We equip welding cells for steel frames and brackets. For them we need a floor-mounted six-axis industrial robot arm for arc welding and part handling. The control cabinet is supplied separately.

1. Volume: 400 arms a year.
2. Payload: 15 kg, its centre of mass within 100 mm of the middle of the tool face. If a wire feeder rides on the arm, its mass is taken off this figure.
3. Reach: 1.8 m from the vertical axis to the wrist centre.
4. The wrist centre must also get 650 mm behind the vertical axis without the robot turning, to reach a torch cleaner.
5. Travel, at least: turn ±150°, forearm roll ±130°, wrist bend ±120°, tool twist ±300°.
6. Speed, at least: three main axes 150°/s, roll and bend 300°/s, twist 450°/s.
7. Repeatability at the tool: ±0.1 mm.
8. A torch cable up to 40 mm thick must run inside the forearm and wrist to the tool.
9. The wire feeder sits on the arm near the elbow. Its foot has six M8 holes: two rows 40 mm apart, at 0, 114 and 164 mm along the row.
10. Our floor plates have four M20 anchors on a 460 mm square. The cell's lifting gear takes 500 kg.
11. Air at 6 bar through an 8 mm hose and eight user signal lines must be available near the elbow.
12. The cabinet gives 400 V three-phase servo outputs, 24 V for brakes, and 5 V with serial pairs for position feedback.
13. The shop has spatter, dust and splashes. Motors, gears and electrics need IP 54.
14. If the control fails at full speed with full payload, each main axis must be stopped mechanically without breaking a main structural part.
15. The arm must know its position after a power cut, and be re-zeroed on site without measuring instruments.

---

**1. What the load asks of each axis**

The worst pose is the arm stretched level. The tool load is 150 N, up to 268 mm from the wrist centre (168 to the tool face, 100 beyond).

- Shoulder: about 1,305 Nm with the links' own weight (estimate).
- Elbow: about 515 Nm (estimate).
- Roll and bend: 150 N × 0.268 m = 40 Nm, plus about 6 for the wrist itself: 46 Nm.
- Twist: 150 N × 0.1 m = 15 Nm.
- Turn carries no weight, only inertia. With about 230 kg·m² stretched (estimate, rotor aside), reaching 3.05 rad/s in 0.5 s takes 1,400 Nm.

**2. An arm that folds past itself**

The shoulder stands 225 mm ahead of the turn axis, the lower arm is 560 long, and the wrist centre lies 980 ahead of the elbow and 300 above it. Reach is 225 + 560 + √(980² + 300²) = 1,810 mm.

A parallelogram would let the elbow motor sit low, but its links fall into line within 180° of travel. I want 235° at the elbow, for work low in front and for the cleaner behind, so the elbow has its own motor. A balancer is not needed: the shoulder reducer is rated above the static load.

The lower arm hangs on one side of the turret. A forked arm would need more than 208 mm between its prongs to let the forearm's rear end through. The rear cover still reaches 62 mm past the plane of the arm's inner face (radius 104 against 42), so the arm has a scoop there.

**3. Three main drives that are also the bearings**

Turn, shoulder and elbow use cycloidal reducers whose own bearings carry the next link, so no separate slewing ring is needed. Rated torque is motor torque × ratio × 0.8, or the reducer's rating if lower.

- Turn: 9.8 × 128 × 0.8 = about 1,000 Nm, 3,000 at peak. Size 320 allows 7,000 Nm of tilt; I estimate 5,000 at the shoulder's peak.
- Shoulder: the motor gives 23.5 × 120 × 0.8 = 2,256 Nm; the reducer limits it to 1,570.
- Elbow: 11.5 × 121 × 0.8 = about 1,110 Nm.

Six M16 screws hold each carrier. At the shoulder, friction carries 6 × 105 kN × 0.15 × 0.062 m = 5,860 Nm against a 3,920 Nm peak. Hardened washers 36 across spread that preload on the aluminium to 135 MPa.

**4. Getting a torch cable into a turning forearm**

A roll reducer built round the cable needs a large bore and a motor set to one side. Instead, a small strain wave set sits behind the cable's entry and turns a cranked shaft. The cable enters by a side window and runs on through the shaft's hollow journal. A 150 × 210 × 25 crossed roller bearing carries the forearm. The ratio of 80 gives 1.27 × 80 × 0.8 = 81 Nm, taken as 80.

Wrist motors behind the elbow would need nested shafts where the cable runs. Mine lie crosswise in the forearm under the torch tube (46 bore), with one toothed belt in each prong of a fork. Bend has a strain wave unit rated like the roll's. Twist has a mitre pair, a 33:75 spur pair and a large-bore unit of ratio 30, rated 30 Nm. Both meshes lie before that unit, so their backlash shrinks to 0.7 arcmin at the tool. A guard tube of 45 bore keeps the cable off the fast wave generator.

**5. Castings light enough for the shoulder**

The shoulder has 265 Nm to spare, which is 36 kg at 0.75 m. Iron is 2.7 times as dense as aluminium, so the links beyond it are A356, heat-treated to T6. So is the turret. The base is grey iron, since its mass loads no axis. At 400 a year the large links are sand castings: cores make the cable tunnel and hollow walls, and only fitted faces, seats and holes are machined. The small wrist housing is investment cast. Motor bases, roll retainer and roll flange are turned from 6061, and flat covers are laser-cut steel.

**6. Only 17 mm to stop a runaway**

At 175°/s the shoulder brings about 1,200 J to its stop (estimate): 725 in arm and payload, 355 in the rotor, the rest from weight, with the drive cut. The castings leave about 17 mm of stroke, so even a constant force must be 70 kN. A linear spring would peak at twice that.

Each shoulder stop is therefore a 5052-H32 cup, 30 across with a 3.75 wall, that folds at about 85 kN. Its 309 mm² first yields at 309 × 160 MPa = 49 kN, well above the (3,920 + 1,305) / 0.196 = 27 kN that drive and weight can give at most. Turn and elbow use 30 mm mild steel pins in polyurethane sleeves, which bend. Cups and pins are renewed after a crash. Neither the cups nor the turn's pin are enough yet, as point 14 of the last section shows.

**7. Cables across six axes**

- Turn: the harness rolls in a loop round the base's pedestal.
- Shoulder and elbow: one corrugated conduit, 36 bore and 48 outside, clamped at the tray, mid-arm and elbow. A thicker one would be strained still more by 240° and 235° in these bows.
- Roll: a coil of 1.5 turns inside a nylon cup.
- No wire crosses bend or twist.

The harness parts at plugs in the turret's tray and under the rear cover. A sealed box behind the base takes the cabinet's plugs and holds a board and a 3.6 V battery, which keeps the encoders' count. Air and user sockets sit above the conduit's entry at the elbow.

**8. Making**

- Sand cast and milled: base, turret, lower arm, elbow housing, forearm. The lower arm's two reducer seats are cut in one set-up.
- Cast, turned and ground: roll shaft in ductile iron.
- Turned: motor bases, retainers, flanges, cups and pins.
- Laser-cut: sheet covers, plates, saddle and the rubber gaskets. The connector box is also folded and welded.
- Bought: six servomotors with brakes, six reducers, bearings, belts, seals, plugs and screws.

**9. Assembly and service**

1. Fit stop pin, glide ring and connector box to the base; lay in the base harness.
2. Fit the turn reducer, lower the turret on, then add its motor.
3. Fit shoulder reducer, motor and lower arm.
4. Fit the elbow stop pins, then housing and motor.
5. Insert the roll shaft with its coiled harness from the front, reducer and motor from the rear.
6. Bolt on the forearm; build the wrist on the bench and slide it into the fork.
7. Fit wrist motors and belts, draw in the conduit, close the covers.

The battery is changed through a lid with the cabinet plugged in and a stop button pressed, so that the brakes hold the arm. The turn's pin lifts out through a notch at 84°.

**10. Check against the brief**

1. Volume: processes suit 400 a year; not costed.
2. Payload: the drives meet it on estimated masses; the castings' fatigue strength is still to be worked out. Shoulder 1,305 of 1,570 Nm, elbow 515 of 1,110, roll and bend 46 of 80, twist 15 of 30.
3. Reach: met, 1,810 mm.
4. Behind the axis: met, 774 mm with the arm upright and the elbow at −150°.
5. Travel: met, ±170°, ±150°, ±135° and ±360°.
6. Speed: the motors' speeds allow 175, 340 and 520°/s. The shoulder's then runs at 3,500 of 4,000 rpm, but lifting the stretched arm at 150°/s takes 1,305 × 2.62 / 0.8 = 4.3 kW of its rated 3.7, so its short-time torque there must be checked. Twist is tightest: with the bend also at full speed its motor runs at 5,970 of 6,000 rpm.
7. Repeatability: to be tested. There are no second encoders at the outputs.
8. Torch cable: it fits, as the narrowest bore is 45 mm. How so thick a cable bears the wrist's full bend is to be tested. Bent 120° upward, the direct arc from torch tube to guard tube has a radius of 66 / tan 60° = 38 mm, less than the cable's thickness. The wrist needs a wider way, and the buyer must name the cable's least radius.
9. Feeder: met, six M8 threads on the given pattern.
10. Floor and mass: anchors met. The mass is about 430 kg, summed over the pieces, and the lifting gear takes 500. To be weighed.
11. Air and signals: met, with an 8 mm hose, a 10 bar union and eight lines to a 9-pin socket.
12. Cabinet supply: met in kind, with 400 V motors, 24 V brakes and 5 V encoders on serial pairs. The buyer has yet to confirm the currents, rated up to 12 A an axis.
13. IP 54: to be tested. Motors, gear rooms, forearm, rear cover and box are sealed; the cable ways are open and drain. The small plugs under the rear cover are the weak spot, since only the cover shields them. A drain would let splashes in to them, so the cover has none: its rim is set in sealant, and the cables enter through grommets bored 0.2 mm under their size. It is closed like the forearm, where the same kind of plug is used.
14. Runaway: not met yet. The turn's pin is the least certain: it is sized for about 1,000 J, and the stretched arm alone brings ½ × 230 × 3.05² = 1,070 J. It must be thicker, so that it takes the rotor and a pushing drive too, and the elbow's pins need the same sum. A thicker pin pushes harder, so its socket and the turret's cast dog are to be checked with it. A drive that still pushes at its peak would add about 340 J at the shoulder, more than its cup is sized for. A folding cup also puts 85 kN × 0.196 m = 16.7 kNm of tilt on the turn unit, which allows 7. The shoulder needs softer stops with a much longer stroke: peak drive and weight take 5.2 of those 7 kNm, and the 1.8 left need 0.6 rad to brake 1,080 J. That costs about 35° of shoulder travel at each end, which neither reach nor torch cleaner needs; whether 120 mm of stroke fits beside the arm's hub is still to be shown. None of this is in the model below yet, and the stops hold up its release. I expect local yielding at the root of the turret's stop buttress and marks on the elbow's castings. As cast A356 cracks after little strain, that root must be recalculated for the softer stops, and thickened if it would still yield. Reducer and carrier joint must be inspected after a crash.
15. Position: met, by battery-backed encoders and gauge pins in reamed holes. How long the battery lasts is to be worked out from the encoders' current.

The conduit is the main wear part: it flexes on about 70 mm inner radius, where its makers would ask for about 167. This stays open: before release its bows must be widened, or a conduit and cables made for 70 mm found. The roll coil is also tight at the end of travel, about 45 mm in radius; its cables' maker must allow that, or the coil must grow. Both need regular inspection. As both hold 400 V cables, flex tests must set the hours after which the coil, and the conduit with its cables, are renewed.

design.py (build123d, millimetres) builds the pieces and their assembly, and ends with product, the parts list, where each made piece names the folder of its shop programs. Its other words: bodies: what moves as one, the first standing still; joins: how the copies of a body hold; joints: a tree, each at 0 in the pose drawn; couples: gears, screws, belts and cables; order: each copy with the way it comes from, and how far; show: about six seconds of the product at work; stands: false if it is held, hung or bolted down; mounted: what a wall, door or bench holds; yearly: how many are made in a year; spec: the ratings, loads, sizes and flows of such a product; turn: leaves its place by turning; drives: what moves each axis; tools: tool points with their payload; unit: two parts of one bought reducer or screw; harnesses: wires and cables with their ends, holds and runs, cut to length; tolerances: datums, sizes and fits that matter, by piece. Part 1 of 5:

FILE: design.py
"""Six-axis welding and handling arm with a hollow wrist: 15 kg payload, 1810 mm reach.

The axes are turn, shoulder, elbow, roll, bend and twist. Each link is drawn in its own frame,
with x forward, z up or along the link, and the lower arm on the near side (-y).
"""
import math
from collections import namedtuple
from functools import cache

from build123d import *


# ---------------------------------------------------------------- axes and pose
SHOULDER_X, SHOULDER_Z = 225, 700
ARM_LENGTH = 560
ROLL_Z = 300                                    # elbow axis to roll axis
WRIST_X = 980                                   # elbow axis to wrist centre, along the roll axis
FLANGE_Z = -168                                 # wrist centre to tool face
POSE = {"turn": 38.5, "shoulder": -45, "elbow": 31.8, "roll": 0, "bend": 94, "twist": 0}
TRAVEL = {"turn": (-170, 170), "shoulder": (-90, 150), "elbow": (-150, 85),
          "roll": (-150, 150), "bend": (-135, 135), "twist": (-360, 360)}

BASE = Rot(0, 0, -POSE["turn"])
TURRET = Location()
ARM = Pos(SHOULDER_X, 0, SHOULDER_Z) * Rot(0, POSE["shoulder"], 0)
ELBOW = ARM * Pos(0, 0, ARM_LENGTH) * Rot(0, POSE["elbow"], 0)
WRIST = ELBOW * Pos(WRIST_X, 0, ROLL_Z)         # the forearm's frame, at the wrist centre
HAND = WRIST * Rot(0, POSE["bend"] - 90, 0)     # wrist housing and tool flange

# ---------------------------------------------------------------- shop standards
STOCK = 3                                       # machining stock on castings
DRAFT = 1.2
LEAD = 0.8                                      # lead-in chamfer of seats and spigots
PLAY = 0.04                                     # comes off a spigot
PILOT_PLAY = 0.01                               # comes off the pilots that centre a motor on its reducer: H7/h6
TIGHT = 0.01                                    # comes off the seat of a pressed bearing
SQUEEZE = 0.8                                   # what is left of an O-ring's cord or a rubber gasket's thickness
FLOAT = 0.5                                     # end play of a bearing that only steadies its shaft
PITCH = {3: 0.5, 4: 0.7, 5: 0.8, 6: 1, 8: 1.25, 10: 1.5, 12: 1.75, 16: 2, 20: 2.5}
CLEAR = {3: 3.4, 4: 4.5, 5: 5.5, 6: 6.6, 8: 9, 10: 11, 12: 13.5, 16: 17.5}
HEAD = {3: (5.5, 2.5), 4: (7, 3), 5: (8.5, 4), 6: (10, 5), 8: (13, 6), 10: (16, 8), 12: (18, 10), 16: (24, 14)}  # ISO 4762: head, key
DRILL_POINT = 140

# Machined features. Each starts at its plane; holes and seats go into the metal against the plane's normal, and a land clears the stock along it.
Holes = namedtuple("Holes", "plane spots d depth kind sink fine", defaults=("drill", None, None))  # kind: drill, ream, tap, tap through; sink: counterbore (d, depth); fine: pitch
Seat = namedtuple("Seat", "plane d depth fit", defaults=(True,))                        # a round recess; a fit is H7 and has a lead-in
Land = namedtuple("Land", "plane outline")                                              # a face from which the stock is taken
Arc = namedtuple("Arc", "start end centre radius")                                      # one corner of an outline; radius < 0 turns clockwise


# ---------------------------------------------------------------- drawing aids
def up(z, x=0, y=0):
    return Plane((x, y, z), (1, 0, 0), (0, 0, 1))


def down(z, x=0, y=0):
    return Plane((x, y, z), (1, 0, 0), (0, 0, -1))


def near(y, x=0, z=0):
    return Plane((x, y, z), (1, 0, 0), (0, -1, 0))


def far(y, x=0, z=0):
    return Plane((x, y, z), (1, 0, 0), (0, 1, 0))


def front(x, y=0, z=0):
    return Plane((x, y, z), (0, 1, 0), (1, 0, 0))


def rear(x, y=0, z=0):
    return Plane((x, y, z), (0, -1, 0), (-1, 0, 0))


def polar(r, degrees, x=0, y=0):
    return x + r * math.cos(math.radians(degrees)), y + r * math.sin(math.radians(degrees))


def bolt_circle(pcd, count, first=0):
    return [polar(pcd / 2, first + 360 * k / count) for k in range(count)]


def grid(xs, ys):
    return [(x, y) for x in xs for y in ys]


def outline(*points):
    """A closed outline through corners (x, y) or (x, y, radius)."""
    arcs = []
    for k, point in enumerate(points):
        here, r = Vector(point[:2]), point[2] if len(point) > 2 else 0
        a, b = ((Vector(points[j % len(points)][:2]) - here).normalized() for j in (k - 1, k + 1))
        half = math.acos(max(-1, min(1, a.dot(b)))) / 2
        back, centre = (r / math.tan(half), here + (a + b).normalized() * (r / math.sin(half))) if r else (0, here)
        arcs.append(Arc(here + a * back, here + b * back, centre, -r if a.cross(b).Z > 0 else r))
    return arcs


def box_outline(x0, x1, y0, y1, r=0):
    return outline((x0, y0, r), (x1, y0, r), (x1, y1, r), (x0, y1, r))


def wrap(*circles):
    """The outline of a band laid anticlockwise round circles (x, y, radius); a negative radius is a hollow."""
    ways = []
    for (x0, y0, r0), (x1, y1, r1) in zip(circles, circles[1:] + circles[:1]):
        angle = math.atan2(y1 - y0, x1 - x0) - math.acos((r0 - r1) / math.hypot(x1 - x0, y1 - y0))
        ways.append(Vector(math.cos(angle), math.sin(angle)))
    return [Arc(Vector(x, y) + ways[k - 1] * r, Vector(x, y) + ways[k] * r, Vector(x, y), r) for k, (x, y, r) in enumerate(circles)]


def disc(d, x=0, y=0):
    a, b, centre = Vector(x + d / 2, y), Vector(x - d / 2, y), Vector(x, y)
    return [Arc(a, b, centre, d / 2), Arc(b, a, centre, d / 2)]


def sketch(plane, arcs):
    edges = []
    for arc, following in zip(arcs, arcs[1:] + arcs[:1]):
        if arc.radius:
            edges.append(Edge.make_tangent_arc(arc.start, Vector(0, 0, 1 / arc.radius).cross(arc.start - arc.centre), arc.end))
        if (following.start - arc.end).length > 1e-6:
            edges.append(Edge.make_line(arc.end, following.start))
    return plane * Face(Wire(edges))


def prism(plane, arcs, depth, draft=0, mode=Mode.ADD):
    """Extrudes an outline along the plane's normal, or against it if depth is negative."""
    face, way = sketch(plane, arcs), plane.z_dir * math.copysign(1, depth)
    if draft and face.normal_at().dot(way) < 0:
        face = sketch(plane, [Arc(a.end, a.start, a.centre, -a.radius) for a in reversed(arcs)])
    return extrude(face, abs(depth), dir=way, taper=draft, mode=mode)


def turned(profile, plane=Plane.XY, mode=Mode.ADD):
    """Revolves a half section of (radius, height) or (radius, height, corner radius) about the plane's normal."""
    section = Plane(plane.origin, plane.x_dir, -plane.y_dir)
    return revolve(sketch(section, outline(*profile)), Axis(plane.origin, plane.z_dir), mode=mode)


def steps(outside, inside=(), edge=0.5):
    """Half section of a turned piece from rows (diameter, from, to), with its standing edges chamfered."""
    inside = inside or [(0, outside[0][1], outside[-1][2])]
    points = [Vector(d / 2, z) for d, *ends in outside for z in ends] + [Vector(d / 2, z) for d, *ends in inside for z in ends][::-1]
    section = []
    for k, here in enumerate(points):
        a, b = points[k - 1] - here, points[(k + 1) % len(points)] - here
        size = min(edge, 0.4 * a.length, 0.4 * b.length) if here.X and a.cross(b).Z < 0 else 0
        section += [here + a.normalized() * size, here + b.normalized() * size] if size else [here]
    return [(round(p.X, 3), round(p.Y, 3)) for p in section]


def boss(plane, d, depth, edge=0, draft=0, mode=Mode.ADD):
    """A round boss whose top lies in the plane."""
    turned([(0, 0), (0, -depth), (d / 2 + depth * math.tan(math.radians(draft)), -depth), (d / 2, 0, edge)], plane, mode)


def blend(radius):
    """Fillets the seam that the last feature has made."""
    fillet(edges(Select.NEW), radius)


def round_off(axis, radius, end=-1):
    """Rounds the edges of the outermost face along an axis."""
    fillet(faces().sort_by(axis)[end].outer_wire().edges(), radius)


def o_ring_recess(plane, size):
    """The step at the mouth of a seat in which an O-ring lies round the spigot."""
    return Seat(plane, size[0] + 2.7 * size[1], SQUEEZE * size[1], False)


def places(holes, lift=0):
    """Where a screw's head bears in each of the holes."""
    return [holes.plane.location * Pos(x, y, lift - (holes.sink[1] if holes.sink else 0)) for x, y in holes.spots]


def thread_pitch(holes):
    return holes.fine or PITCH[holes.d]


def pilot(holes):
    """Diameter and full depth of the drill that starts the holes."""
    if holes.kind.startswith("tap"):
        return round(holes.d - thread_pitch(holes) + 0.01, 1), holes.depth + 3 * thread_pitch(holes)
    return (holes.d - 0.3, holes.depth + 2) if holes.kind == "ream" else (holes.d, holes.depth)


def machine(work):
    """Cuts a table of machined features into the piece that is being built."""
    cuts = []
    for feature in work.values():
        if isinstance(feature, Land):
            cuts.append(prism(feature.plane, feature.outline, STOCK + 1.5, mode=Mode.PRIVATE))
        elif isinstance(feature, Seat):
            r, lead = feature.d / 2, LEAD * feature.fit
            mouth = [(r, -lead), (r + lead, 0), (0, 0)] if lead else [(r, 0), (0, 0)]
            cuts.append(turned([(0, -feature.depth), (r, -feature.depth), *mouth], feature.plane, Mode.PRIVATE))
        else:
            (d, depth), r = pilot(feature), feature.d / 2
            section = [(0, -depth - d / 2 / math.tan(math.radians(DRILL_POINT / 2))), (d / 2, -depth)]
            full = feature.depth + (2 * thread_pitch(feature) if feature.kind == "tap through" else 0)
            section += [(d / 2, -full), (r, -full)] if d < feature.d else []
            if feature.sink:
                section += [(r, -feature.sink[1]), (feature.sink[0] / 2, -feature.sink[1])]
            drill = turned([*section, (section[-1][0], 0.5), (0, 0.5)], mode=Mode.PRIVATE)
            cuts += [feature.plane.location * Pos(x, y) * drill for x, y in feature.spots]
    add(cuts, mode=Mode.SUBTRACT)


# Cycloidal reducers; z runs from the carrier's mounting face into the unit. Both O-rings lie inside their circle of screws.
Reducer = namedtuple("Reducer", "carrier case flange length pcd screw crank sun o_ring")
RV = Reducer(200, 240, 285, 82, 265, 10, 62, 22, (244, 2))      # size 160, at shoulder and elbow
TURN_RV = Reducer(245, 284, 325, 102, 304, 12, 76, 32, (285, 2))  # size 320: its bearings allow 7000 Nm of tilt, and the shoulder's peak gives 5000
RV_FLANGE, PLANET_GAP, PLANET_T = (30, 55), 1.5, 12
CRANK_D, CRANK_Z = 24, 6
SUN_TEETH, PLANET_TEETH, CASE_PINS = 13, 60, 26  # size 160: 1 + 60 / 13 x 26 = 121
TAPPED_CASE = bolt_circle(RV.pcd, 32, -90)      # the shoulder's unit is the kind whose case turns, with a tapped flange
RV_HUB_BOLTS = [TAPPED_CASE[k] for k in (-10, -9, -8, -7, -6, -4, -2, 0, 2, 4, 6, 7, 8, 9, 10)]
RV_CARRIER_BOLTS = [polar(62, side + a) for side in (90, 270) for a in (-36, 0, 36)]
CARRIER_O_RING = (85, 3)
# Hardened washers keep the pressure on the T6 castings at 170 MPa or less. Preloads: 105 kN at the shoulder's carrier,
# which then holds 5860 Nm by friction, 80 kN at the other two, and 35 kN at the lower arm's hub.
RV_WASHER, SHOULDER_WASHER, HUB_WASHER = (17, 30, 4), (17, 36, 4), (10.5, 20, 2)
# The pilot centres a carrier, and a diamond pin only clocks it: its two lands let the hole lie 0.09 nearer to the axis or further off.
CARRIER_DOWEL, DOWEL_LAND, DOWEL_PLAY, DOWEL_ANGLE = (12, 24), 2, 0.03, 108
ZERO_D = 6                                      # each axis is homed with a gauge pin in two reamed holes, one on each side of the joint
NIPPLE_PITCH, UNION_PITCH = 1, 1.5              # grease nipple DIN 71412 M10 x 1, air union M16 x 1.5
INPUT_HUB_D = 50
SEAL_D, SEAL_W = 65, 8                          # lip seal on that hub


def case_bolts(reducer):
    return bolt_circle(reducer.pcd, 16)


def dowel_hole(plane, reducer, turn=0):
    return Holes(plane, [polar(reducer.carrier / 2 - 15, DOWEL_ANGLE + turn)], CARRIER_DOWEL[0], CARRIER_DOWEL[1] / 2 + 1, "ream")


# Strain wave unit, size 25; z runs from the seat of its flange toward the input.
HD_BODY_D, HD_FLANGE_D, HD_FLANGE_T = 90, 110, 10
HD_HUB_D, HD_OUTPUT_Z, HD_CUP_Z = 50, -27, -16
HD_SPIGOT_D = 70
HD_SET_SPIGOT = 6                               # length of the body of the set that comes without a bearing
HD_CASE_BOLTS = bolt_circle(100, 8, 22.5)
HD_HUB_BOLTS = bolt_circle(36, 8)

# Servomotors; z runs from the flange along the shaft, and "exit" is the way the plugs come out.
Servo = namedtuple("Servo", "frame flange pilot pcd screw shaft reach key stator brake encoder fins exit")
TURN_SERVO = Servo(130, 12, 110, 145, 8, 28, 63, (8, 7, 40), 160, 40, 40, 0, (0, 0, 1))
SHOULDER_SERVO = Servo(180, 18, 114.3, 200, 12, 35, 79, (10, 8, 36), 235, 30, 36, 126, (0, -1, 0))
ELBOW_SERVO = Servo(180, 18, 114.3, 200, 12, 35, 50, (10, 8, 36), 200, 30, 36, 124, (0, -1, 0))
WRIST_SERVO = Servo(60, 6, 50, 70, 5, 14, 30, (5, 5, 16), 72, 32, 22, 0, (0, 0, -1))


def servo_bolts(servo):
    return bolt_circle(servo.pcd, 4, 45)


# Rubber-lined P-clips, a little smaller than what they hold: bore, width, screw
Clip = namedtuple("Clip", "d width screw")
TRUNK_CLIP, BRANCH_CLIP, BATTERY_CLIP = Clip(36, 20, 6), Clip(14, 12, 4), Clip(30, 20, 6)


def clip_reach(clip):
    """From the screw to the middle of the bundle."""
    return clip.d / 2 + clip.screw + 3


# ---------------------------------------------------------------- base
FOOT, FOOT_T = 520, 30
DRUM_R, DRUM_TOP, DRUM_WALL = 256, 287, 8
BASE_FLOOR = 20                                 # ties the pedestal to the drum and the anchored foot
NECK_X, NECK_HALF, NECK_TOP = -302, 150, 225
TURN_FACE_Z = 285                               # the reducer's carrier meets the turret here
PEDESTAL_R, PEDESTAL_TOP = 167, TURN_FACE_Z - RV_FLANGE[1]
SUMP_Z = TURN_FACE_Z - TURN_RV.length - 27      # floor of the grease room
LOOP_R, LOOP_ANGLE = 205, 145                   # the harness rolls round the pedestal between two clips
DOG_R, DOG_ANGLE = 276, -5.6                    # the dog that is cast under the turret's ring
STOP_PIN_D, STOP_PIN_ROOT, STOP_PIN_FREE = 30, 48, 60  # mild steel: it takes up a runaway's 1000 J by bending, and is then renewed
STOP_SLEEVE = (STOP_PIN_D - 0.5, 42, STOP_PIN_FREE)
STOP_PIN_PLAY = 0.1
TURN_STOP = up(NECK_TOP, *polar(DOG_R, 180 + DOG_ANGLE))
TURN_ZERO_Z = 274
ANCHOR, DOWEL = 230, 182
BOX_Z = 125
BOX_BOLTS, EARTH_BOLTS = grid((-138, 138), (-80, 0, 80)), grid((138,), (-40, 40))
LOOP_CLIP = polar(LOOP_R + clip_reach(TRUNK_CLIP), LOOP_ANGLE)
SUMP_OUTLET = (0, 116)                          # old grease leaves down a rib of the pedestal and out through the floor
GREASE_OUTLET = far(FOOT / 2, z=11)
GLIDE_T = 2

BASE_WORK = {
    "underside": Land(down(0), box_outline(-320, 280, -280, 280)),
    "anchor holes": Holes(down(0), grid((-ANCHOR, ANCHOR), (-ANCHOR, ANCHOR)), 24, FOOT_T + 1),  # M20 anchors
    "dowel holes": Holes(down(0), [(ANCHOR, DOWEL), (DOWEL, -ANCHOR), (-ANCHOR, -DOWEL), (-DOWEL, ANCHOR)], 20, FOOT_T + 1, "ream"),
    "pedestal": Land(up(PEDESTAL_TOP), disc(2 * PEDESTAL_R + 10)),
    "reducer seat": Seat(up(PEDESTAL_TOP), TURN_RV.case, 50),
    "reducer threads": Holes(up(PEDESTAL_TOP), case_bolts(TURN_RV), TURN_RV.screw, 29, "tap"),
    "clip thread": Holes(up(BASE_FLOOR + 8), [LOOP_CLIP], 6, 12, "tap"),
    "neck face": Land(rear(NECK_X, z=BOX_Z), box_outline(-160, 160, -135, 110)),
    "box threads": Holes(rear(NECK_X, z=BOX_Z), BOX_BOLTS + EARTH_BOLTS, 6, 13, "tap"),
    "stop socket": Seat(TURN_STOP, STOP_PIN_D, STOP_PIN_ROOT, False),
    "zero hole": Holes(Plane(Rot(0, 0, DOG_ANGLE) * front(DRUM_R - 4.5, z=TURN_ZERO_Z).location), [(0, 0)], ZERO_D, DRUM_WALL + 1, "ream"),
    "earth thread": Holes(far(NECK_HALF + 3, NECK_X + 14, 60), [(0, 0)], 8, 14, "tap"),  # for the site's bonding strap
    "sump way": Holes(up(SUMP_Z), [SUMP_OUTLET], 14, SUMP_Z - 5.5),
    "grease thread": Holes(GREASE_OUTLET, [(0, 0)], 12, 16, "tap"),
    "grease way": Holes(GREASE_OUTLET, [(0, 0)], 10.3, FOOT / 2 - SUMP_OUTLET[1] - 4),
    "drain": Holes(far(FOOT / 2, 40, BASE_FLOOR + 4.5), [(0, 0)], 8, 26),
}


@cache
def base_skin():
    half, top_r = FOOT / 2, DRUM_R - 5
    with BuildPart() as skin:
        prism(up(-STOCK), box_outline(-half, half, -half, half, 22), DRUM_TOP + STOCK, 1)
        turned([(400, FOOT_T), (400, DRUM_TOP + 1), (top_r, DRUM_TOP + 1), (DRUM_R, FOOT_T, 14)], mode=Mode.SUBTRACT)
        blend(3)
        for turn in (0, -90):  # the foot's edges stand back between the datum faces at its corners
            prism(up(-STOCK).rotated((0, 0, turn)), outline((half + 9, -100), (half + 9, 100), (half - 3, 75), (half - 3, -75)), 60, -1, Mode.SUBTRACT)
        with BuildPart():
            prism(up(-STOCK), box_outline(NECK_X - 30, -180, -NECK_HALF - 4, NECK_HALF + 4), NECK_TOP + STOCK, 1)
            round_off(Axis.Z, 10)
            split(bisect_by=front(NECK_X - STOCK))
    return skin.part


@cache
def base_rooms():
    """Cable gallery with the passage to the connector box, grease room, and the hollow under the pedestal"""
    inner, top, bore = DRUM_R - DRUM_WALL, PEDESTAL_TOP + STOCK, TURN_RV.case / 2 - STOCK
    with BuildPart() as gallery:
        turned([(0, DRUM_TOP + 40), (0, SUMP_Z), (bore, SUMP_Z, 4), (bore, top), (PEDESTAL_R - 1, top), (PEDESTAL_R + 1, BASE_FLOOR, 10),
                (inner, BASE_FLOOR, 10), (inner - 5.5, DRUM_TOP + 40)])
        prism(rear(-190, z=BOX_Z), box_outline(-126, 126, -100, 88, 14), 140)
        boss(up(BASE_FLOOR + 8, *LOOP_CLIP), 24, 14, draft=10, mode=Mode.SUBTRACT)
        prism(TURN_STOP, box_outline(-60, 34, -34, 34, 12), -STOP_PIN_ROOT - 8, mode=Mode.SUBTRACT)
    with BuildPart() as hollow:
        turned([(0, -40), (PEDESTAL_R - 8, -40), (PEDESTAL_R - 10, SUMP_Z - 8, 14), (0, SUMP_Z - 8)])
        prism(up(-STOCK), wrap((*SUMP_OUTLET, 12), (0, PEDESTAL_R, 10)), SUMP_Z, mode=Mode.SUBTRACT)
    return gallery.part, hollow.part


def make_base():
    with BuildPart() as base:
        add(base_skin())
        add(base_rooms(), mode=Mode.SUBTRACT)
        machine(BASE_WORK)
    return base.part


# The harness's loop lies on this ring, which is stuck to the gallery's floor
GLIDE_EDGE = disc(2 * (DRUM_R - DRUM_WALL - 11))
GLIDE_HOLES = [disc(2 * (PEDESTAL_R + 12)), disc(30, *LOOP_CLIP)]


def make_glide_ring():
    return flat_piece(GLIDE_EDGE, GLIDE_HOLES, GLIDE_T)


STOP_PIN = steps([(STOP_PIN_D - STOP_PIN_PLAY, -STOP_PIN_ROOT, STOP_PIN_FREE)], edge=1.5)  # it stands in its socket, and the turret's ring keeps it there
STOP_PIN_WORK = {"puller thread": Holes(up(STOP_PIN_FREE), [(0, 0)], 12, 18, "tap")}


def make_stop_pin():
    return turned_piece(STOP_PIN, STOP_PIN_WORK)


# ---------------------------------------------------------------- turret
RING_R, RING_Z, DECK_Z = 295, 290, 315
DOG_ANGLES = [side * a for side in (-1, 1) for a in (11.25, 22.5, 37.5, 52.5, 67.5)] + [0]  # threads for dogs with which a user narrows the turn
DOG_SPAN, DOG_HALF = (259, 302), 18
PIN_NOTCH = box_outline(-42, 42, DRUM_R - 4, RING_R + 20, 16)  # with the turn at 84 degrees, the stop pin and its sleeve lift out here
BARREL_X, BARREL_R = 243, 176
CHIN, CHIN_R = polar(76.5, 5, BARREL_X, SHOULDER_Z), 100  # the barrel's front turns in more tightly toward the neck
BARREL_NEAR, BARREL_FAR = -35, 150
SHOULDER_FACE_Y, SHOULDER_WALL_Y = 10, 40
HUMP_TOP, EYE_TOP = 581, 585
WELL_FRONT, WELL_HALF, WELL_WALL = 66.5, 92, 12  # two cheeks beside the turn motor carry the hood down to the hub
NECK_REAR, TURRET_HUB_R = 92, 138               # the neck is a closed box that stands on the hub
TURN_WALL_Z = 320
TRAY_Z, TRAY_TOP, TRAY_FRONT = 306, 438, -128
SIDE_Y = -323
LIFT_TOP = 945
COVER_T = 2
SIDE_CORNERS = [(-150, TRAY_Z + 2), (56, TRAY_Z + 2, 25), (134, 460, 22), (17, 550, 24), (-150, 419)]
WING_ANGLE, WING_LENGTH, WING_X = 22, 140, -152  # the side cover's wing lies on the tray's slanted wall
WING = Plane((WING_X, SIDE_Y, 0), polar(1, -WING_ANGLE), polar(1, -90 - WING_ANGLE))
WING_END = polar(WING_LENGTH + 6, 180 - WING_ANGLE, WING_X, SIDE_Y)
TRAY_WALL = 8
TOP_SCREWS = [(-142, -250), (-275, -246), (-274, -171), (-346, -118), (-383, 36), (-345, 190), (-142, 286), (-142, -151)]
SIDE_SCREWS = [(-135, 326), (-135, 416), (3, 513), (105, 440), (39, 334), (-45, 459)]
WING_SCREWS = [(-125, 400), (-125, 326)]
CONDUIT = (36, 48)
CONDUIT_SQUEEZE = 1.5                           # comes off the bores of its clamps
CONDUIT_GRIP = CONDUIT[1] - CONDUIT_SQUEEZE
MOUTH = Plane(Pos(75, SIDE_Y, 471) * Rot(0, 46, 90))  # the conduit slides in and out of the side box here
JAW_HEIGHT, JAW_BOLTS = 30, grid((-33, 33), (0,))  # two jaws clamp its end on a rib in the tray, so far back that it has room to swing
JAW_SEAT = Plane((-171, -52, 361), polar(1, 32), (0, 0, 1))
SHOULDER_DOG_ANGLE, SHOULDER_STOP_R, SHOULDER_STOP_Y = 54, 196, -71
OVERRUN = 0.5                                   # the stops of shoulder and elbow are met so many degrees beyond the range
# Each stop of the shoulder is a crush cup with a polyurethane pad in its mouth. The cup holds the drive's peak without a set; in a runaway at
# full speed with the payload it folds at about 85 kN, takes up to 1300 J, and is then renewed with its pad and screw
CUP_D, CUP_BORE, CUP_HEIGHT, CUP_FLOOR = 30, 22.5, 28, 3
CUP_SEAT_D, CUP_BOLTS = 44, [(0, 0)]            # the seat is as wide as the folded cup
PAD_T, PAD_BORE, PAD_STEM = 2, 16, (CUP_BORE + 0.5, 4)  # the pad covers the rim, and takes a slow touch
STOP_HEIGHT = CUP_HEIGHT + PAD_T
SHOULDER_STOP = Plane(Pos(SHOULDER_X, 0, SHOULDER_Z) * Rot(0, TRAVEL["shoulder"][1] + SHOULDER_DOG_ANGLE + OVERRUN, 0)
                      * rear(STOP_HEIGHT, SHOULDER_STOP_Y, SHOULDER_STOP_R).location)
# The stop's buttress flares into the neck, clear of the hub's lugs, in sections: height over the neck's wall, span along the radius and along the stroke, and corner
BUTTRESS_ROOT = Plane(SHOULDER_STOP.location * front(SHOULDER_STOP_Y - BARREL_NEAR).location)
BUTTRESS_FLARE = ((-11, -40, 52, -40, 56, 20), (-1, -38, 50, -40, 54, 20), (5, -15, 38, -42, 14, 12), (16, -14, 28, -44, -4, 8))
SHOULDER_ZERO = (157, -26)
LANDING = up(HUMP_TOP, 14, -108)                # the stop on the arm's back meets the hood here, over a cheek
TURN_BASE_PILOT = 70
TURN_BASE_O_RING = (TURN_BASE_PILOT, 2)
TURN_BASE_BOLTS = [polar(45, side + a) for side in (0, 180) for a in (-20, 20)]
SHOULDER_BASE_BOLTS = bolt_circle(264, 8, 22.5)
SHOULDER_BASE_PILOT = 236
GALLERY_CLIP = polar(LOOP_R - clip_reach(TRUNK_CLIP), LOOP_ANGLE)
CEILING_Z = 303                                 # underside of the deck, over the cable gallery
GROMMET_D = 25
TRAY_ANGLE, HOSE_CLIP = 180, up(DECK_Z, -356, 70)  # the row of couplers in the tray, and the clip of the hose's union beside it
HOOD_BACK = [(-51, 640), (-51, 522, 120), (-175, 386), (-175, 640)]  # the hood's back sweeps down to the tray
# Ribs on the deck: half the thickness, and the crest as radius, angle and height.
DECK_RIBS = [(13, [(252, -4, 446), (245, -11, 406), (241, -19, 384), (237, -28, 379), (234, -35, 366), (232, -40, 330)]),  # skirt that braces the neck
             (18, [(228, -41, 322), (202, -50, 326), (172, -60, 333)]),  # kerb in front of the basin
             (15, [(160, -11, 380), (200, -11, 376), (240, -11, 374)]),  # three ribs that fan out from the hub
             (17, [(115, -21, 408), (150, -21, 394), (176, -21, 388), (200, -21, 360), (236, -21, 350)]),
             (17, [(115, -37, 396), (140, -37, 380), (160, -37, 373), (180, -38, 351), (206, -38, 349)]),
             (24, [(114, -18, 446), (116, -40, 412), (144, -51, 372), (164, -57, 334)]),  # foot of the hood
             (48, [(110, -45, 372), (135, -27, 372), (170, -8, 368)])]  # floor of the hollows
RELIEF_RADII, RELIEF_ANGLES = range(90, 285, 2), [-2 - k / 2 for k in range(140)]
# The pad on the neck swells out in sections: y, and how far its outline has drawn in.
NECK_PAD, NECK_PAD_SWELL = ((126, 392), (268, 392), (244, 493), (126, 493)), ((-34, 0), (-40, 13), (-54, 20), (-60, 28))


def shoulder(side, y):
    return side(y, SHOULDER_X, SHOULDER_Z)


TURRET_WORK = {
    "underside": Land(down(TURN_FACE_Z - 6), disc(300)),
    "turn carrier seat": Seat(down(TURN_FACE_Z - 6), TURN_RV.carrier, 6),
    "turn datum bore": Seat(down(TURN_FACE_Z), 66, TURN_WALL_Z - TURN_FACE_Z + 1, False),  # cut with the carrier's seat, and probed for the motor's
    "turn dowel hole": dowel_hole(down(TURN_FACE_Z), TURN_RV),
    "dog threads": Holes(down(RING_Z), [polar(DOG_R, a) for a in DOG_ANGLES], 16, DECK_Z - RING_Z, "tap through"),
    "turn motor land": Land(up(TURN_WALL_Z), disc(112)),
    "O-ring recess": o_ring_recess(up(TURN_WALL_Z), TURN_BASE_O_RING),
    "turn motor seat": Seat(up(TURN_WALL_Z - SQUEEZE * TURN_BASE_O_RING[1]), TURN_BASE_PILOT, TURN_WALL_Z - TURN_FACE_Z - 1),
    "turn carrier holes": Holes(up(TURN_WALL_Z), RV_CARRIER_BOLTS, CLEAR[16], 36, sink=(RV_WASHER[1] + 1, RV_WASHER[2] + 17.5)),  # the heads stay 1.5 under the motor base
    "tray rim": Land(up(TRAY_TOP), box_outline(-440, TRAY_FRONT, -340, 330)),
    "top cover threads": Holes(up(TRAY_TOP), TOP_SCREWS, 8, 17, "tap"),
    "turn motor base threads": Holes(up(TURN_WALL_Z), TURN_BASE_BOLTS, 8, 18, "tap"),
    "clip thread": Holes(down(CEILING_Z), [(GALLERY_CLIP[0], -GALLERY_CLIP[1])], 6, DECK_Z - CEILING_Z, "tap through"),
    "hose clip thread": Holes(HOSE_CLIP, [(0, 0)], 4, DECK_Z - TRAY_Z, "tap through"),
    "lead holes": Holes(front(TRAY_FRONT + TRAY_WALL, 255, 375), [(-18, 0), (18, 0)], GROMMET_D, TRAY_WALL + 1),
    "eye threads": Holes(up(EYE_TOP), [(-28, -116), (-28, 120)], 12, 14, "tap through"),
    "hood side thread": Holes(Plane((-22, -146.5, 544), z_dir=(0, -4, 1)), [(0, 0)], 6, 14, "tap through"),
    "hood corner thread": Holes(Plane((40, -125, 548), z_dir=(5, -5, 2)), [(0, 0)], 6, 14, "tap through"),
    "shoulder land": Land(shoulder(near, SHOULDER_FACE_Y - 6), disc(240)),
    "shoulder carrier seat": Seat(shoulder(near, SHOULDER_FACE_Y - 6), RV.carrier, 6),
    "shoulder dowel hole": dowel_hole(shoulder(near, SHOULDER_FACE_Y), RV),
    "shoulder datum bore": Seat(shoulder(near, SHOULDER_FACE_Y), 60, SHOULDER_WALL_Y - SHOULDER_FACE_Y, False),
    "shoulder zero hole": Holes(shoulder(near, BARREL_NEAR), [SHOULDER_ZERO], 8, 10, "ream"),
    "turn zero hole": Holes(Plane(Rot(0, 0, DOG_ANGLE) * front(DOG_SPAN[1], z=TURN_ZERO_Z).location), [(0, 0)], ZERO_D, DOG_SPAN[1] - DOG_SPAN[0] + 1, "ream"),
    "jaw threads": Holes(JAW_SEAT, JAW_BOLTS, 8, 17, "tap"),
    "side rim": Land(near(SIDE_Y), box_outline(-160, 145, 298, 560)),
    "side cover threads": Holes(near(SIDE_Y), SIDE_SCREWS, 8, 17, "tap"),
    "bracket threads": Holes(near(-60), grid((175, 210), (428, 450)), 6, 14, "tap through"),
    "barrel face": Land(shoulder(far, BARREL_FAR), disc(320)),
    "motor base seat": Seat(shoulder(far, BARREL_FAR), SHOULDER_BASE_PILOT, 8),
    "carrier screw land": Land(shoulder(far, SHOULDER_WALL_Y), disc(176)),
    "shoulder seal seat": Seat(shoulder(far, SHOULDER_WALL_Y), SEAL_D, SEAL_W),
    "shoulder carrier holes": Holes(shoulder(far, SHOULDER_WALL_Y), RV_CARRIER_BOLTS, CLEAR[16], 31),
    "motor base threads": Holes(shoulder(far, BARREL_FAR), SHOULDER_BASE_BOLTS, 10, 22, "tap"),
    "wing threads": Holes(WING, WING_SCREWS, 8, 17, "tap"),
    "lifting threads": Holes(up(LIFT_TOP), [(212, -8), (268, -8)], 12, 22, "tap"),
    "stop threads": Holes(SHOULDER_STOP, CUP_BOLTS, 6, 15, "tap"),
}


def tray_outline(inset, front_x):
    """The cable tray behind the turn motor, seen from above."""
    r, inward = 16 - inset, polar(16, 90 - WING_ANGLE)
    bend_x = WING_X + 16 * math.tan(math.radians(WING_ANGLE / 2))
    return wrap((bend_x, SIDE_Y + 16, r), (front_x - 3, SIDE_Y + inset + 3, 3), (front_x - 3, 304 - inset, 3), (-252, 298, r), (-288, 228, -20 - inset),
                (-338, 192, r), (-25, 25, 370 - inset), (-349, -119, r), (-308, -162, -20 - inset), (WING_END[0] + inward[0], WING_END[1] + inward[1], r))


def hump(wall):
    """The hood round the turn motor, or the room inside it."""
    w = wall
    low = outline((-190 + w, -205 + w, 30), (62 - w / 2, -205 + w, 70), (158 - w, -25, 20), (170 - w, 135, 20), (75 - w / 2, 205 - w, 60), (-190 + w, 205 - w, 30))
    high = outline((-54 + w, -137 + w, 14), (24 - w / 2, -137 + w, 50), (94 - w, -20.3, 10), (94 - w, 112, 10), (46.5 - w / 2, 147 - w, 40), (-54 + w, 147 - w, 14))
    return loft([sketch(up(DECK_Z if wall else DECK_Z - 5), low), sketch(up(HUMP_TOP - wall), high)], ruled=True)


def hollow_hump(wall):
    prism(near(220, wall, -wall / 2), outline(*HOOD_BACK), 440, mode=Mode.SUBTRACT)


def deck_relief():
    """One face that flows over all the deck's ribs, with a hollow wherever two of them meet."""
    floor = DECK_Z - 2
    crests = [(half, Edge.make_spline([(*polar(r, angle), z - floor) for r, angle, z in crest])) for half, crest in DECK_RIBS]
    ribs = [(half, [tuple(crest @ (k / 80)) for k in range(81)]) for half, crest in crests]

    def point(x, y):
        rises = [max(rise * math.exp(-(math.hypot(x - u, y - v) / half) ** 2.5) for u, v, rise in crest) for half, crest in ribs]
        return x, y, floor + sum(rise ** 10 for rise in rises) ** 0.1

    top = Face.make_surface_from_array_of_points([[point(*polar(r, angle)) for angle in RELIEF_ANGLES] for r in RELIEF_RADII], tol=0.5, min_deg=3)
    with BuildPart() as relief:
        extrude(top, 200, dir=(0, 0, -1))
        split(bisect_by=up(CEILING_Z + 3))
    return relief.part


def neck_pad():
    (x0, z0), (x1, _), (x2, z1), _ = NECK_PAD
    return loft([sketch(near(y), outline(*[(*corner, 38 - d) for corner in ((x0 + d, z0 + d), (x1 - 1.3 * d, z0 + d), (x2 - 0.8 * d, z1 - d), (x0 + d, z1 - d))]))
                 for y, d in NECK_PAD_SWELL])


def blend_into_deck():
    prism(up(DECK_Z), disc(2 * RING_R - 16), -9)
    blend(7)


@cache
def turret_skin():
    with BuildPart() as tower:
        side = wrap((110, 312, 0), (258, 312, 0), (458, 322, -200), (*CHIN, CHIN_R), (BARREL_X, SHOULDER_Z, BARREL_R), (10, 540, -100))
        prism(near(BARREL_NEAR), side, BARREL_NEAR - BARREL_FAR + 3)
        fillet([e for e in edges() if e.bounding_box().size.Y < 1 and e.bounding_box().max.Z > 313], 12)
        boss(shoulder(far, BARREL_FAR + STOCK), 290, 10)
    with BuildPart() as lifting_pad:
        prism(up(850), box_outline(196, 284, -29, 16, 7), LIFT_TOP - 850)
    relief = deck_relief()
    with BuildPart() as hood:
        hump(0)
        round_off(Axis.Z, 8)
    with BuildPart() as side_box:
        prism(near(SIDE_Y - STOCK), outline(*SIDE_CORNERS), -101)
        round_off(Axis.Y, 8)
    with BuildPart() as duct:
        prism(near(-230), outline((-121, 311), (44, 311), (71, 473, 25), (14, 543, 24), (-121, 437)), -118)
    with BuildPart() as skin:
        low = TURN_FACE_Z - 6 - STOCK
        turned([(0, low), (TURRET_HUB_R, low), (166, CEILING_Z, 12), (246, CEILING_Z, 6), (254, RING_Z), (RING_R, RING_Z, 3), (RING_R - 1, DECK_Z, 5), (0, DECK_Z)],
               Plane.XY.rotated((0, 0, 180)))
        prism(up(DECK_Z), PIN_NOTCH, RING_Z - DECK_Z, mode=Mode.SUBTRACT)
        prism(up(RING_Z, y=-14), PIN_NOTCH, 9, mode=Mode.SUBTRACT)
        add(tower.part)
        add(lifting_pad.part)
        blend(5)
        add(hood.part)
        blend(10)
        add(duct.part)
        blend(8)
        hollow_hump(0)
        add(side_box.part)
        prism(up(TRAY_Z), tray_outline(0, TRAY_FRONT + TRAY_WALL), TRAY_TOP + STOCK - TRAY_Z)
        skirt = Plane((232, 136, 0), polar(1, 137), polar(1, 47))  # braces the neck on the far side
        with BuildPart():
            prism(skirt.offset(-8), outline((0, 308), (176, 308), (134, 376, 30), (55, 386, 60), (0, 440)), 16)
            fillet([e for e in edges() if abs(e.tangent_at(0.5).dot(skirt.z_dir)) < 0.5 and e.center().Z > 309 and skirt.to_local_coords(e.center()).X > 1], 6)
            blend_into_deck()
        neck_pad()
        add(relief)
        turned([(0, -60), (48, -50), (56, 0, 300), (48, 50), (0, 60)], Plane((112, -207, DECK_Z + 48), (0, 0, 1), polar(1, 18)), Mode.SUBTRACT)  # dish before the kerb
        for y0, y1 in ((-134, -WELL_HALF), (WELL_HALF, 143)):  # pads for eye bolts
            prism(up(EYE_TOP), box_outline(-50, -8, y0, y1, 6), -12)
        with BuildPart():  # buttress of the shoulder's stop, from neck to cheek
            prism(SHOULDER_STOP, box_outline(-45, 36, -20, 33, 14), -70)
            round_off(Axis(SHOULDER_STOP.origin, SHOULDER_STOP.z_dir), 4)
        loft([sketch(BUTTRESS_ROOT.offset(rise), box_outline(*span)) for rise, *span in BUTTRESS_FLARE], ruled=True)
        with BuildPart():
            prism(Plane(Rot(0, 0, DOG_ANGLE) * down(RING_Z + 18).location), box_outline(*DOG_SPAN, -DOG_HALF, DOG_HALF, 4), 48)  # turn dog
            round_off(Axis.Z, 3, 0)
    return skin.part


@cache
def turret_rooms():
    """Cable room with the motor's well, the reducer's recess, and the hollow of barrel and neck"""
    with BuildPart() as cable_room:
        hump(10)
        hollow_hump(9)
        prism(up(DECK_Z), tray_outline(TRAY_WALL, TRAY_FRONT), TRAY_TOP + 20 - DECK_Z)
        prism(near(SIDE_Y - 20), outline((-124, DECK_Z + 2), (50, DECK_Z + 2, 17), (124, 458, 15), (17, 540, 16), (-124, 429)), -110)
        prism(near(SIDE_Y), outline((-122, DECK_Z + 3), (36, DECK_Z + 3, 8), (62, 470, 16), (12, 531, 16), (-122, 427)), -190)
        prism(up(DECK_Z + 1), box_outline(-160, 20, -300, -120, 10), 104)
        prism(up(400), box_outline(-150, WELL_FRONT, -WELL_HALF, WELL_HALF, 14), 220)
        prism(MOUTH.offset(-70), outline((-20, -24), (120, -24, 36), (120, 86, 36), (34, 86, 16), (24, 69, 6), (-20, 69)), 130)
        prism(up(295), wrap((*polar(LOOP_R, 160), 30), (*polar(LOOP_R, 182), 30)), 30)
        for x, y in TOP_SCREWS:
            boss(up(TRAY_TOP + 30, x, y), 30, 64, mode=Mode.SUBTRACT)
        prism(up(DECK_Z - 5), box_outline(NECK_REAR, 200, BARREL_NEAR, BARREL_FAR - STOCK, 12), 290, mode=Mode.SUBTRACT)
        for y in (-WELL_HALF - WELL_WALL, WELL_HALF):
            prism(up(DECK_Z - 5), box_outline(-118, 160, y, y + WELL_WALL, 5), 290, mode=Mode.SUBTRACT)
        prism(near(-WELL_HALF), outline((WELL_FRONT, 600), (WELL_FRONT, 500, 60), (130, 360), (160, 360), (160, 600)), -70, mode=Mode.SUBTRACT)  # backs the shoulder's stop
        prism(JAW_SEAT, box_outline(-43, 43, -11, 11, 8), DECK_Z - 2 - JAW_SEAT.origin.Z, mode=Mode.SUBTRACT)
        for x, z in SIDE_SCREWS[:2]:
            boss(near(SIDE_Y - 30, x, z), 34, 60, mode=Mode.SUBTRACT)
        for screw, wall in zip(SIDE_SCREWS[2:], ((-8, 540), (134, 440), (54, 314), (-63, 483))):
            prism(near(SIDE_Y - 30), wrap((*screw, 9), (*wall, 18)), -56, mode=Mode.SUBTRACT)
        for x, z in WING_SCREWS:
            boss(Plane(WING.location * Pos(x, z)), 24, 28, mode=Mode.SUBTRACT)
        boss(up(TURN_WALL_Z - 1), 2 * TURRET_HUB_R, 8, draft=60, mode=Mode.SUBTRACT)
        boss(up(TURN_WALL_Z + STOCK), 110, 12, mode=Mode.SUBTRACT)
        boss(up(TURN_WALL_Z + 10), 62, 70)
    with BuildPart() as barrel_room:
        face, wall = SHOULDER_FACE_Y, SHOULDER_WALL_Y
        prism(near(wall - 9), wrap((175, 520, 8), (300, 520, 8), (*CHIN, CHIN_R - 11), (BARREL_X, SHOULDER_Z, BARREL_R - 11)), -84)
        boss(shoulder(far, BARREL_FAR), 286, BARREL_FAR, mode=Mode.SUBTRACT)
        turned([(0, BARREL_NEAR - 6), (147, BARREL_NEAR - 6), (147, face + 4, 8), (114, face + 4, 3), (112, face - 9), (96, face - 9), (96, face - STOCK), (28, face - STOCK),
                (28, wall + STOCK), (80, wall + STOCK), (92, wall - 10, 6), (146, wall - 10, 10), (146, BARREL_FAR - 46, 10), (114, BARREL_FAR - 30, 5),
                (114, BARREL_FAR + 10), (0, BARREL_FAR + 10)], shoulder(far, 0))
        with BuildPart():
            prism(near(BARREL_NEAR + 11), outline((NECK_REAR + 14, DECK_Z + 4, 8), (247, DECK_Z + 2, 8), (258, 420, 100), (328, 548, 10), (128, 548, 10)), -160)
            fillet([e for e in edges() if e.bounding_box().size.Y < 1], 7)
        prism(near(0), box_outline(122, 178, DECK_Z + 5, 342, 8), 72)  # under the deck's ribs
        prism(near(0), outline((152, 418, 12), (232, 418, 12), (222, 467, 12), (152, 467, 12)), 46)  # behind the neck's pad
    return cable_room.part, barrel_room.part


def make_turret():
    with BuildPart() as turret:
        add(turret_skin())
        add(turret_rooms(), mode=Mode.SUBTRACT)
        machine(TURRET_WORK)
    return turret.part


CRUSH_CUP = steps([(CUP_D, 0, CUP_HEIGHT)], [(CLEAR[6], 0, CUP_FLOOR), (CUP_BORE, CUP_FLOOR, CUP_HEIGHT)])


def make_crush_cup():
    return turned_piece(CRUSH_CUP)


# ---------------------------------------------------------------- lower arm
ARM_BACK, ARM_FACE, ARM_ROOF = -42, -113, -235
HUB_R, HEAD_R = 156, 126
HUB_Y = SHOULDER_FACE_Y - RV_FLANGE[1]
ELBOW_FACE_Y, HEAD_FLOOR, HEAD_RECESS_D = -48, -75, 176
TUNNEL_Y, SADDLE_Z, SADDLE_BOLTS = -225, 228, (-59, 59)
CONDUIT_LIFT, TROUGH_Y = 80, -100               # from the tunnel's roof to the conduit's middle, and the floor under the saddle
BACK_STOP = Plane(Rot(0, OVERRUN - TRAVEL["shoulder"][0], 0) * Pos(-SHOULDER_X, 0, -SHOULDER_Z) * LANDING.location * down(STOP_HEIGHT).location)
ELBOW_ZERO_R, ELBOW_HOME = 166, 60              # the elbow is homed at this angle
# Two more stop pins stand out of the arm's inner side: one meets the throat of the elbow's web, the other the end of its keel.
# Each holds the drive's 16 kN; a runaway bends it, and it is then drawn and renewed
THROAT, KEEL_END = (282, -22, -122), -72
PIN_SEATS = [polar(-THROAT[2] - STOP_SLEEVE[1] / 2, 136, *THROAT[:2]), (KEEL_END - STOP_SLEEVE[1] / 2, 181)]  # in the elbow's frame
FOLDED, OVERHEAD = (Pos(0, 0, ARM_LENGTH) * Rot(0, angle, 0) for angle in (TRAVEL["elbow"][1] + OVERRUN, TRAVEL["elbow"][0] - OVERRUN))
ELBOW_PINS = [far(ARM_BACK, p.X, p.Z) for p in ((end * Pos(x, 0, z)).position for end, (x, z) in zip((FOLDED, OVERHEAD), PIN_SEATS))]
SCOOP = [(0, -95), (44, -95, 100), (94, -80, 34), (108, 5, 300), (109, 90), (0, 90)]  # the rear cover dips in here when the arm reaches over backwards
SCOOP_ANGLE = 4                                 # the scoop lies so far beyond the back pin, which keeps the cover free while that pin bends
CAP_PILOT_D = 54


def elbow_end(side, y):
    return side(y, 0, ARM_LENGTH)

ARM_WORK = {
    "hub face": Land(far(HUB_Y), disc(300)),
    "case seat": Seat(far(HUB_Y), RV.case, 33),
    "carrier seat": Seat(elbow_end(far, ARM_BACK), RV.carrier, ARM_BACK - ELBOW_FACE_Y),
    "dowel hole": dowel_hole(elbow_end(far, ELBOW_FACE_Y), RV, 90),
    "shoulder zero hole": Holes(far(ARM_BACK, *SHOULDER_ZERO), [(0, 0)], 8, 42, "ream"),  # the pin goes in through a bracket thread
    "elbow zero hole": Holes(far(ARM_BACK, 0, ARM_LENGTH - ELBOW_ZERO_R), [(0, 0)], ZERO_D, 12, "ream"),
    "stop threads": Holes(BACK_STOP, CUP_BOLTS, 6, 15, "tap"),
    **{f"{end} pin socket": Seat(pin, STOP_PIN_D, STOP_PIN_ROOT, False) for end, pin in zip(("front", "back"), ELBOW_PINS)},
    "dog relief": Seat(far(ARM_BACK, 170, 392), 160, 10, False),  # keeps the turn dog free while the shoulder's stop gives
    "neck relief": Seat(far(ARM_BACK, 161, 238), 160, 10, False),  # and this one the pad on the turret's neck
    "case holes": Holes(near(ARM_FACE), RV_HUB_BOLTS, CLEAR[10], 69, sink=(HUB_WASHER[1] + 1, 3 + HUB_WASHER[2])),
    "recess floor": Seat(elbow_end(near, HEAD_FLOOR - 12), HEAD_RECESS_D - 8, 12, False),
    "cap seat": Seat(elbow_end(near, HEAD_FLOOR), CAP_PILOT_D, ELBOW_FACE_Y - HEAD_FLOOR),
    "carrier holes": Holes(elbow_end(near, HEAD_FLOOR), [(y, x) for x, y in RV_CARRIER_BOLTS], CLEAR[16], 28),
    "saddle holes": Holes(near(ARM_ROOF), grid(SADDLE_BOLTS, (SADDLE_Z,)), CLEAR[8], 11),
    "nipple thread": Holes(near(ARM_FACE), [(52, -80)], 10, 14, "tap through", fine=NIPPLE_PITCH),
    "plug thread": Holes(near(ARM_FACE), [(-30, 40)], 10, 14, "tap through"),  # behind the conduit
    "bracket threads": Holes(near(ARM_FACE + 9), [(157, -26), (35, -156)], 10, 18, "tap"),
    "head bracket thread": Holes(near(ARM_FACE - 9), [(106, 556)], 10, 28, "tap"),
}


@cache
def arm_skin():
    top = ARM_LENGTH
    with BuildPart() as channel:
        plan = wrap((84, -30, 20), (1090, 235, -1000), (0, top, HEAD_R + 2), (-1090, 235, -1000), (-84, -30, 20))
        prism(near(ARM_BACK), plan, 200, 3)
        crown = outline((-30, -70), (-30, 720), (-88, 720), (-122, 520, 250), (ARM_ROOF, 365, 130), (ARM_ROOF, 115, 90), (-140, 35, 120), (-85, -70))
        prism(front(-150), crown, 300, mode=Mode.INTERSECT)
        fillet([e for e in edges() if e.bounding_box().max.Y < ARM_BACK - 5 and not (e.geom_type == GeomType.LINE and abs(e.center().X) < 1 and e.center().Z > -40)], 9)
    with BuildPart() as hub:
        prism(near(ARM_BACK), wrap((0, 0, HUB_R), (140, 190, -70), (60, 230, 9), (-60, 230, 9), (-140, 190, -70)), ARM_BACK - ARM_FACE, 2)
        round_off(Axis.Y, 6, 0)
    with BuildPart() as skin:
        add(channel.part)
        add(hub.part)
        fillet([e for e in edges(Select.NEW) if e.center().Y < ARM_BACK - 1], 10)
        dog = [polar(r, 90 - SHOULDER_DOG_ANGLE) for r in (120, 216)]
        for arcs, depth in ((outline(dog[0], (*dog[1], 8), (140, 168, 20), (70, 205)), 58),           # shoulder dog
                            (outline((84, 388), (138, 414, 12), (138, 442, 12), (100, 470)), 44),     # elbow dog
                            (outline((130, -56), (172, -40, 12), (172, -4, 12), (130, 12)), 62),
                            (outline((130, 16), (167, 31, 9), (148, 84, 9), (112, 84)), 62),
                            (outline((2, -130), (16, -172, 9), (54, -172, 9), (66, -116)), 62),
                            (outline((96, 530), (134, 548, 12), (132, 584, 12), (90, 604)), 46)):
            with BuildPart(mode=Mode.PRIVATE) as lug:
                prism(near(ARM_BACK), arcs, depth, DRAFT)
                round_off(Axis.Y, 6, 0)
            add(lug.part)
            fillet([e for e in edges(Select.NEW) if e.center().Y < ARM_BACK - 1], 6)
        prism(near(ARM_BACK - 59), outline((116, 164, 5), (151, 126, 5), (128, 108, 5)), -9, 12, Mode.SUBTRACT)  # pocket in the shoulder dog
        prism(BACK_STOP, disc(CUP_SEAT_D), -8)
        prism(BACK_STOP, disc(CUP_SEAT_D + 4), 20, mode=Mode.SUBTRACT)
    return skin.part


@cache
def arm_rooms():
    """The conduit's tunnel with its two mouths, and the hollows of the inner side."""
    top = ARM_LENGTH
    with BuildPart() as tunnel:
        prism(up(105), outline((-73, ARM_FACE - 1, 6), (-69.5, TUNNEL_Y, 2), (69.5, TUNNEL_Y, 2), (73, ARM_FACE - 1, 6)), 235)
        prism(front(-100), outline((-100, 100), (-100, 345), (-208, 345), (TUNNEL_Y - 1, 305), (TUNNEL_Y - 1, 160), (-194, 100)), 200, mode=Mode.INTERSECT)
        prism(far(TUNNEL_Y - 2, 0, SADDLE_Z), box_outline(-14, 14, -9, 9, 5), CONDUIT_LIFT - CONDUIT_GRIP / 2 + 2, 2, Mode.SUBTRACT)  # the saddle draws the conduit against this post
        prism(near(TROUGH_Y), box_outline(-40, 40, 190, 320, 16), 20)
        prism(near(ARM_FACE), wrap((0, 82, 52), (-112, 108, -56), (-120, 20, 30), (-90, -60, 20), (52, -60, 20), (44, -4, 26)), 160)
        prism(near(-100), wrap((-18, 314, 22), (18, 314, 22), (28, 400, 44), (0, top, HEAD_RECESS_D / 2 + 2), (-28, 400, 44)), 173)
        turned([(0, 30), (24, 30), (24, STOCK - HEAD_FLOOR), (HEAD_RECESS_D / 2 - 2, STOCK - HEAD_FLOOR, 2), (HEAD_RECESS_D / 2, 105), (0, 105)], elbow_end(near, 0))
        with BuildPart():
            prism(near(ARM_BACK - 11), wrap((-16, 332, 22), (16, 332, 22), (26, 402, 42), (30, 470, 44), (-30, 470, 44), (-26, 402, 42)), 50)
            prism(near(ARM_BACK), outline((-66, 480), (-64, 425, 16), (0, 404, 110), (64, 425, 16), (66, 480)), 30)  # window, in which the reducer's screws show
            boss(elbow_end(near, -110), RV.carrier + 22, 70, mode=Mode.SUBTRACT)
            front_pin, back_pin = ((pin.origin.X, pin.origin.Z) for pin in ELBOW_PINS)
            for arcs in (disc(52, *front_pin), wrap((*back_pin, 26), (-72, 392, 20), (-60, 310, 20), (-10, 310, 24))):  # bosses of the stop pins
                prism(near(ARM_BACK), arcs, ARM_BACK - TROUGH_Y + 4, mode=Mode.SUBTRACT)
    with BuildPart() as grease_room:
        boss(near(ARM_FACE + 14), RV.case - 2 * STOCK, 100, 4)
    with BuildPart() as pockets:  # ribbed back
        for corners in ([(-60, 166), (60, 166), (0, 222)], [(-60, 290), (0, 236), (60, 290)], [(-76, 168), (-10, 229), (-76, 288)], [(76, 168), (76, 288), (10, 229)]):
            prism(near(ARM_BACK + 1), outline(*[(*c, 8) for c in corners]), 50, 2)
        for x in (-64, 64):
            prism(near(ARM_BACK + 1), disc(28, x, 146), 60, 2)
        prism(near(ARM_BACK + 1), box_outline(-106, -84, 172, 294, 5), 28, 2)  # the turn motor enters here while the buffer gives
        overrun = OVERHEAD * Rot(0, -SCOOP_ANGLE, 0)
        turned(SCOOP, Plane(overrun * front(0, 0, ROLL_Z).location))
        prism(Plane(overrun * far(-88).location), box_outline(-61, 80, -ROLL_Z, -209, 14), 60)  # for the rear cover's pads
        prism(near(ARM_BACK), box_outline(-135, 82, 129, 392, 8), -40)
        prism(near(ARM_BACK + 40), box_outline(-130, 90, 120, 400), 130, mode=Mode.INTERSECT)
    return tunnel.part, grease_room.part, pockets.part


def make_lower_arm():
    with BuildPart() as arm:
        add(arm_skin())
        add(arm_rooms(), mode=Mode.SUBTRACT)
        machine(ARM_WORK)
    return arm.part


# ---------------------------------------------------------------- elbow housing and rear cover
ELBOW_HUB_R, ELBOW_NEAR, ELBOW_FAR = 156, -24, 120
ELBOW_CASE_Y = ELBOW_FACE_Y + RV_FLANGE[1]
TUBE_REAR, TUBE_FRONT, TUBE_R = 135, 405, 123
TUBE_WALL_X = TUBE_REAR + 15                    # inner face of the rear wall
ROLL_BEARING = (150, 210, 25)                   # sealed crossed rollers, both rings clamped: it carries the forearm's moment and locates the shaft
# The roll reducer has no bearing of its own. A 6911 centres the shaft's tail, and its outer ring slides as the housing warms
TAIL_BEARING, TAIL_BEARING_X, TAIL_SEAL = (55, 80, 13), 160, (60, 75, 8)
TAIL_SEAL_X = TAIL_BEARING_X + TAIL_BEARING[2] + 2 * FLOAT
TAIL_BOSS_X = TAIL_SEAL_X + TAIL_SEAL[2] + 4
TAIL_SPACER_X = (TUBE_REAR + HD_SET_SPIGOT, TAIL_BEARING_X - 2 * FLOAT)  # from the reducer's body to just short of the outer ring: it keeps the 6911 on its seat
ROLL_STOP_R, ROLL_STOP_HALF = 80, 14            # a lug in the tube meets the roll shaft's bridge just beyond the range
ROLL_BEARING_X = TUBE_FRONT - 2 - ROLL_BEARING[2]
JUNCTION_Y = -150
CONDUIT_END = near(JUNCTION_Y, 214, 234)
CLAMP_BOLTS = bolt_circle(104, 4, 45)
USER_SOCKET = near(JUNCTION_Y, 206, 340)
SOCKET_PLATE_BOLTS = [(42, 28), (-52, 4), (-38, -28)]
AIR_PORT = near(JUNCTION_Y, 273, 340)
REAR_COVER_R, REAR_COVER_LENGTH, REAR_COVER_LUG = 104, 225, 14
REAR_COVER_BOLTS = [polar(93, a) for a in (35, 145, 215, 325)]
# The wrist's cables lie round the roll shaft's stem in a coil of 1.5 turns, whose mean radius runs from 45 to 80 over the roll
COIL_R, COIL_CLIP_R, COIL_START, COIL_SWEEP = 60, 68, 90, 540
CLIP_POST_X = 181
ROLL_CLIP = polar(COIL_CLIP_R - clip_reach(BRANCH_CLIP), COIL_START)
LINER_R, LINER_MOUTH_R, LINER_T, LINER_END = 89, 91, 2.5, 258  # a nylon cup keeps the coil off the casting and the other leads
LINER_X, LINER_BOLTS = 174, [polar(74, a) for a in (45, 240, 315)]
LINER_GAP = outline((78, LINER_X), (110, LINER_X), (114, LINER_END), (70, LINER_END))  # with this side open, it passes the stop lug
LINER_NOTCH = (Plane(Rot(0, 0, 200) * front(62).location), outline((-29, LINER_X), (29, LINER_X), (25, 204, 10), (-25, 204, 10)), 40)  # for the cables that go to the rear cover
COIL_HATCH = far(ELBOW_FAR, 212, ROLL_Z + 10)   # both of the coil's clips are reached here
COIL_LID, COIL_LID_BOLTS = box_outline(-54, 54, -58, 58, 10), grid((-44, 44), (-49, 49))
PAD_TOP = 434
RETAINER_BOLTS = bolt_circle(228, 8, 22.5)
ELBOW_STOP_Y, STOP_SCREWS = -34, [polar(180, 45.5), polar(162, 126)]  # they take dogs with which a user narrows the elbow's range
ROLL_ZERO = (0, -114)
GAUGE_BOSS = near(-130, 388, ROLL_Z)
ROLL_NIPPLE = far(TUBE_R - 3, ROLL_BEARING_X + ROLL_BEARING[2] / 2, ROLL_Z)  # feeds the groove in the bearing's outer ring; the gauge screw vents it


def roll_axis(side, x):
    return side(x, 0, ROLL_Z)


ELBOW_WORK = {
    "case recess": Seat(near(ELBOW_STOP_Y), RV.flange + 5, ELBOW_CASE_Y - ELBOW_STOP_Y, False),
    "case seat": Seat(near(ELBOW_CASE_Y), RV.case, 33),
    "case threads": Holes(near(ELBOW_CASE_Y), case_bolts(RV), RV.screw, 23, "tap"),
    "elbow zero hole": Holes(near(ELBOW_STOP_Y), [polar(ELBOW_ZERO_R, ELBOW_HOME - 90)], ZERO_D, 12, "ream"),
    "roll zero hole": Holes(roll_axis(front, TUBE_FRONT), [ROLL_ZERO], ZERO_D, 10, "ream"),
    "junction face": Land(near(JUNCTION_Y), box_outline(125, 310, 160, 395)),
    "conduit port": Seat(CONDUIT_END, 63, 18, False),
    "clamp threads": Holes(CONDUIT_END, CLAMP_BOLTS, 6, 14, "tap through"),
    "socket port": Seat(USER_SOCKET, 54, 18, False),
    "socket plate threads": Holes(USER_SOCKET, SOCKET_PLATE_BOLTS, 6, 12, "tap"),
    "air thread": Holes(AIR_PORT, [(0, 0)], 16, 14, "tap through", fine=UNION_PITCH),
    "bracket threads": Holes(near(JUNCTION_Y), [(268, 288), (288, 370)], 5, 8, "tap"),
    "front stop thread": Holes(near(ELBOW_STOP_Y), STOP_SCREWS[:1], 16, 29, "tap"),
    "rear stop thread": Holes(near(ELBOW_STOP_Y), STOP_SCREWS[1:], 16, 40, "tap", (26, 11)),  # its head passes behind the lower arm
    "gauge thread": Holes(GAUGE_BOSS, [(0, 0)], 10, 13, "tap"),
    "vent way": Holes(GAUGE_BOSS, [(0, 0)], 8.5, 26),
    "bearing nipple face": Seat(ROLL_NIPPLE.offset(3), 16, 3, False),
    "bearing nipple thread": Holes(ROLL_NIPPLE, [(0, 0)], 6, 8, "tap"),
    "bearing grease way": Holes(ROLL_NIPPLE, [(0, 0)], 5, 16),
    "hatch face": Land(COIL_HATCH, box_outline(-60, 60, -64, 64)),
    "hatch threads": Holes(COIL_HATCH, COIL_LID_BOLTS, 5, 12, "tap"),
    "drain": Holes(far(ELBOW_FAR - STOCK, 157.5, 48), [(0, 0)], 6, 14),  # at the foot of the hollow web
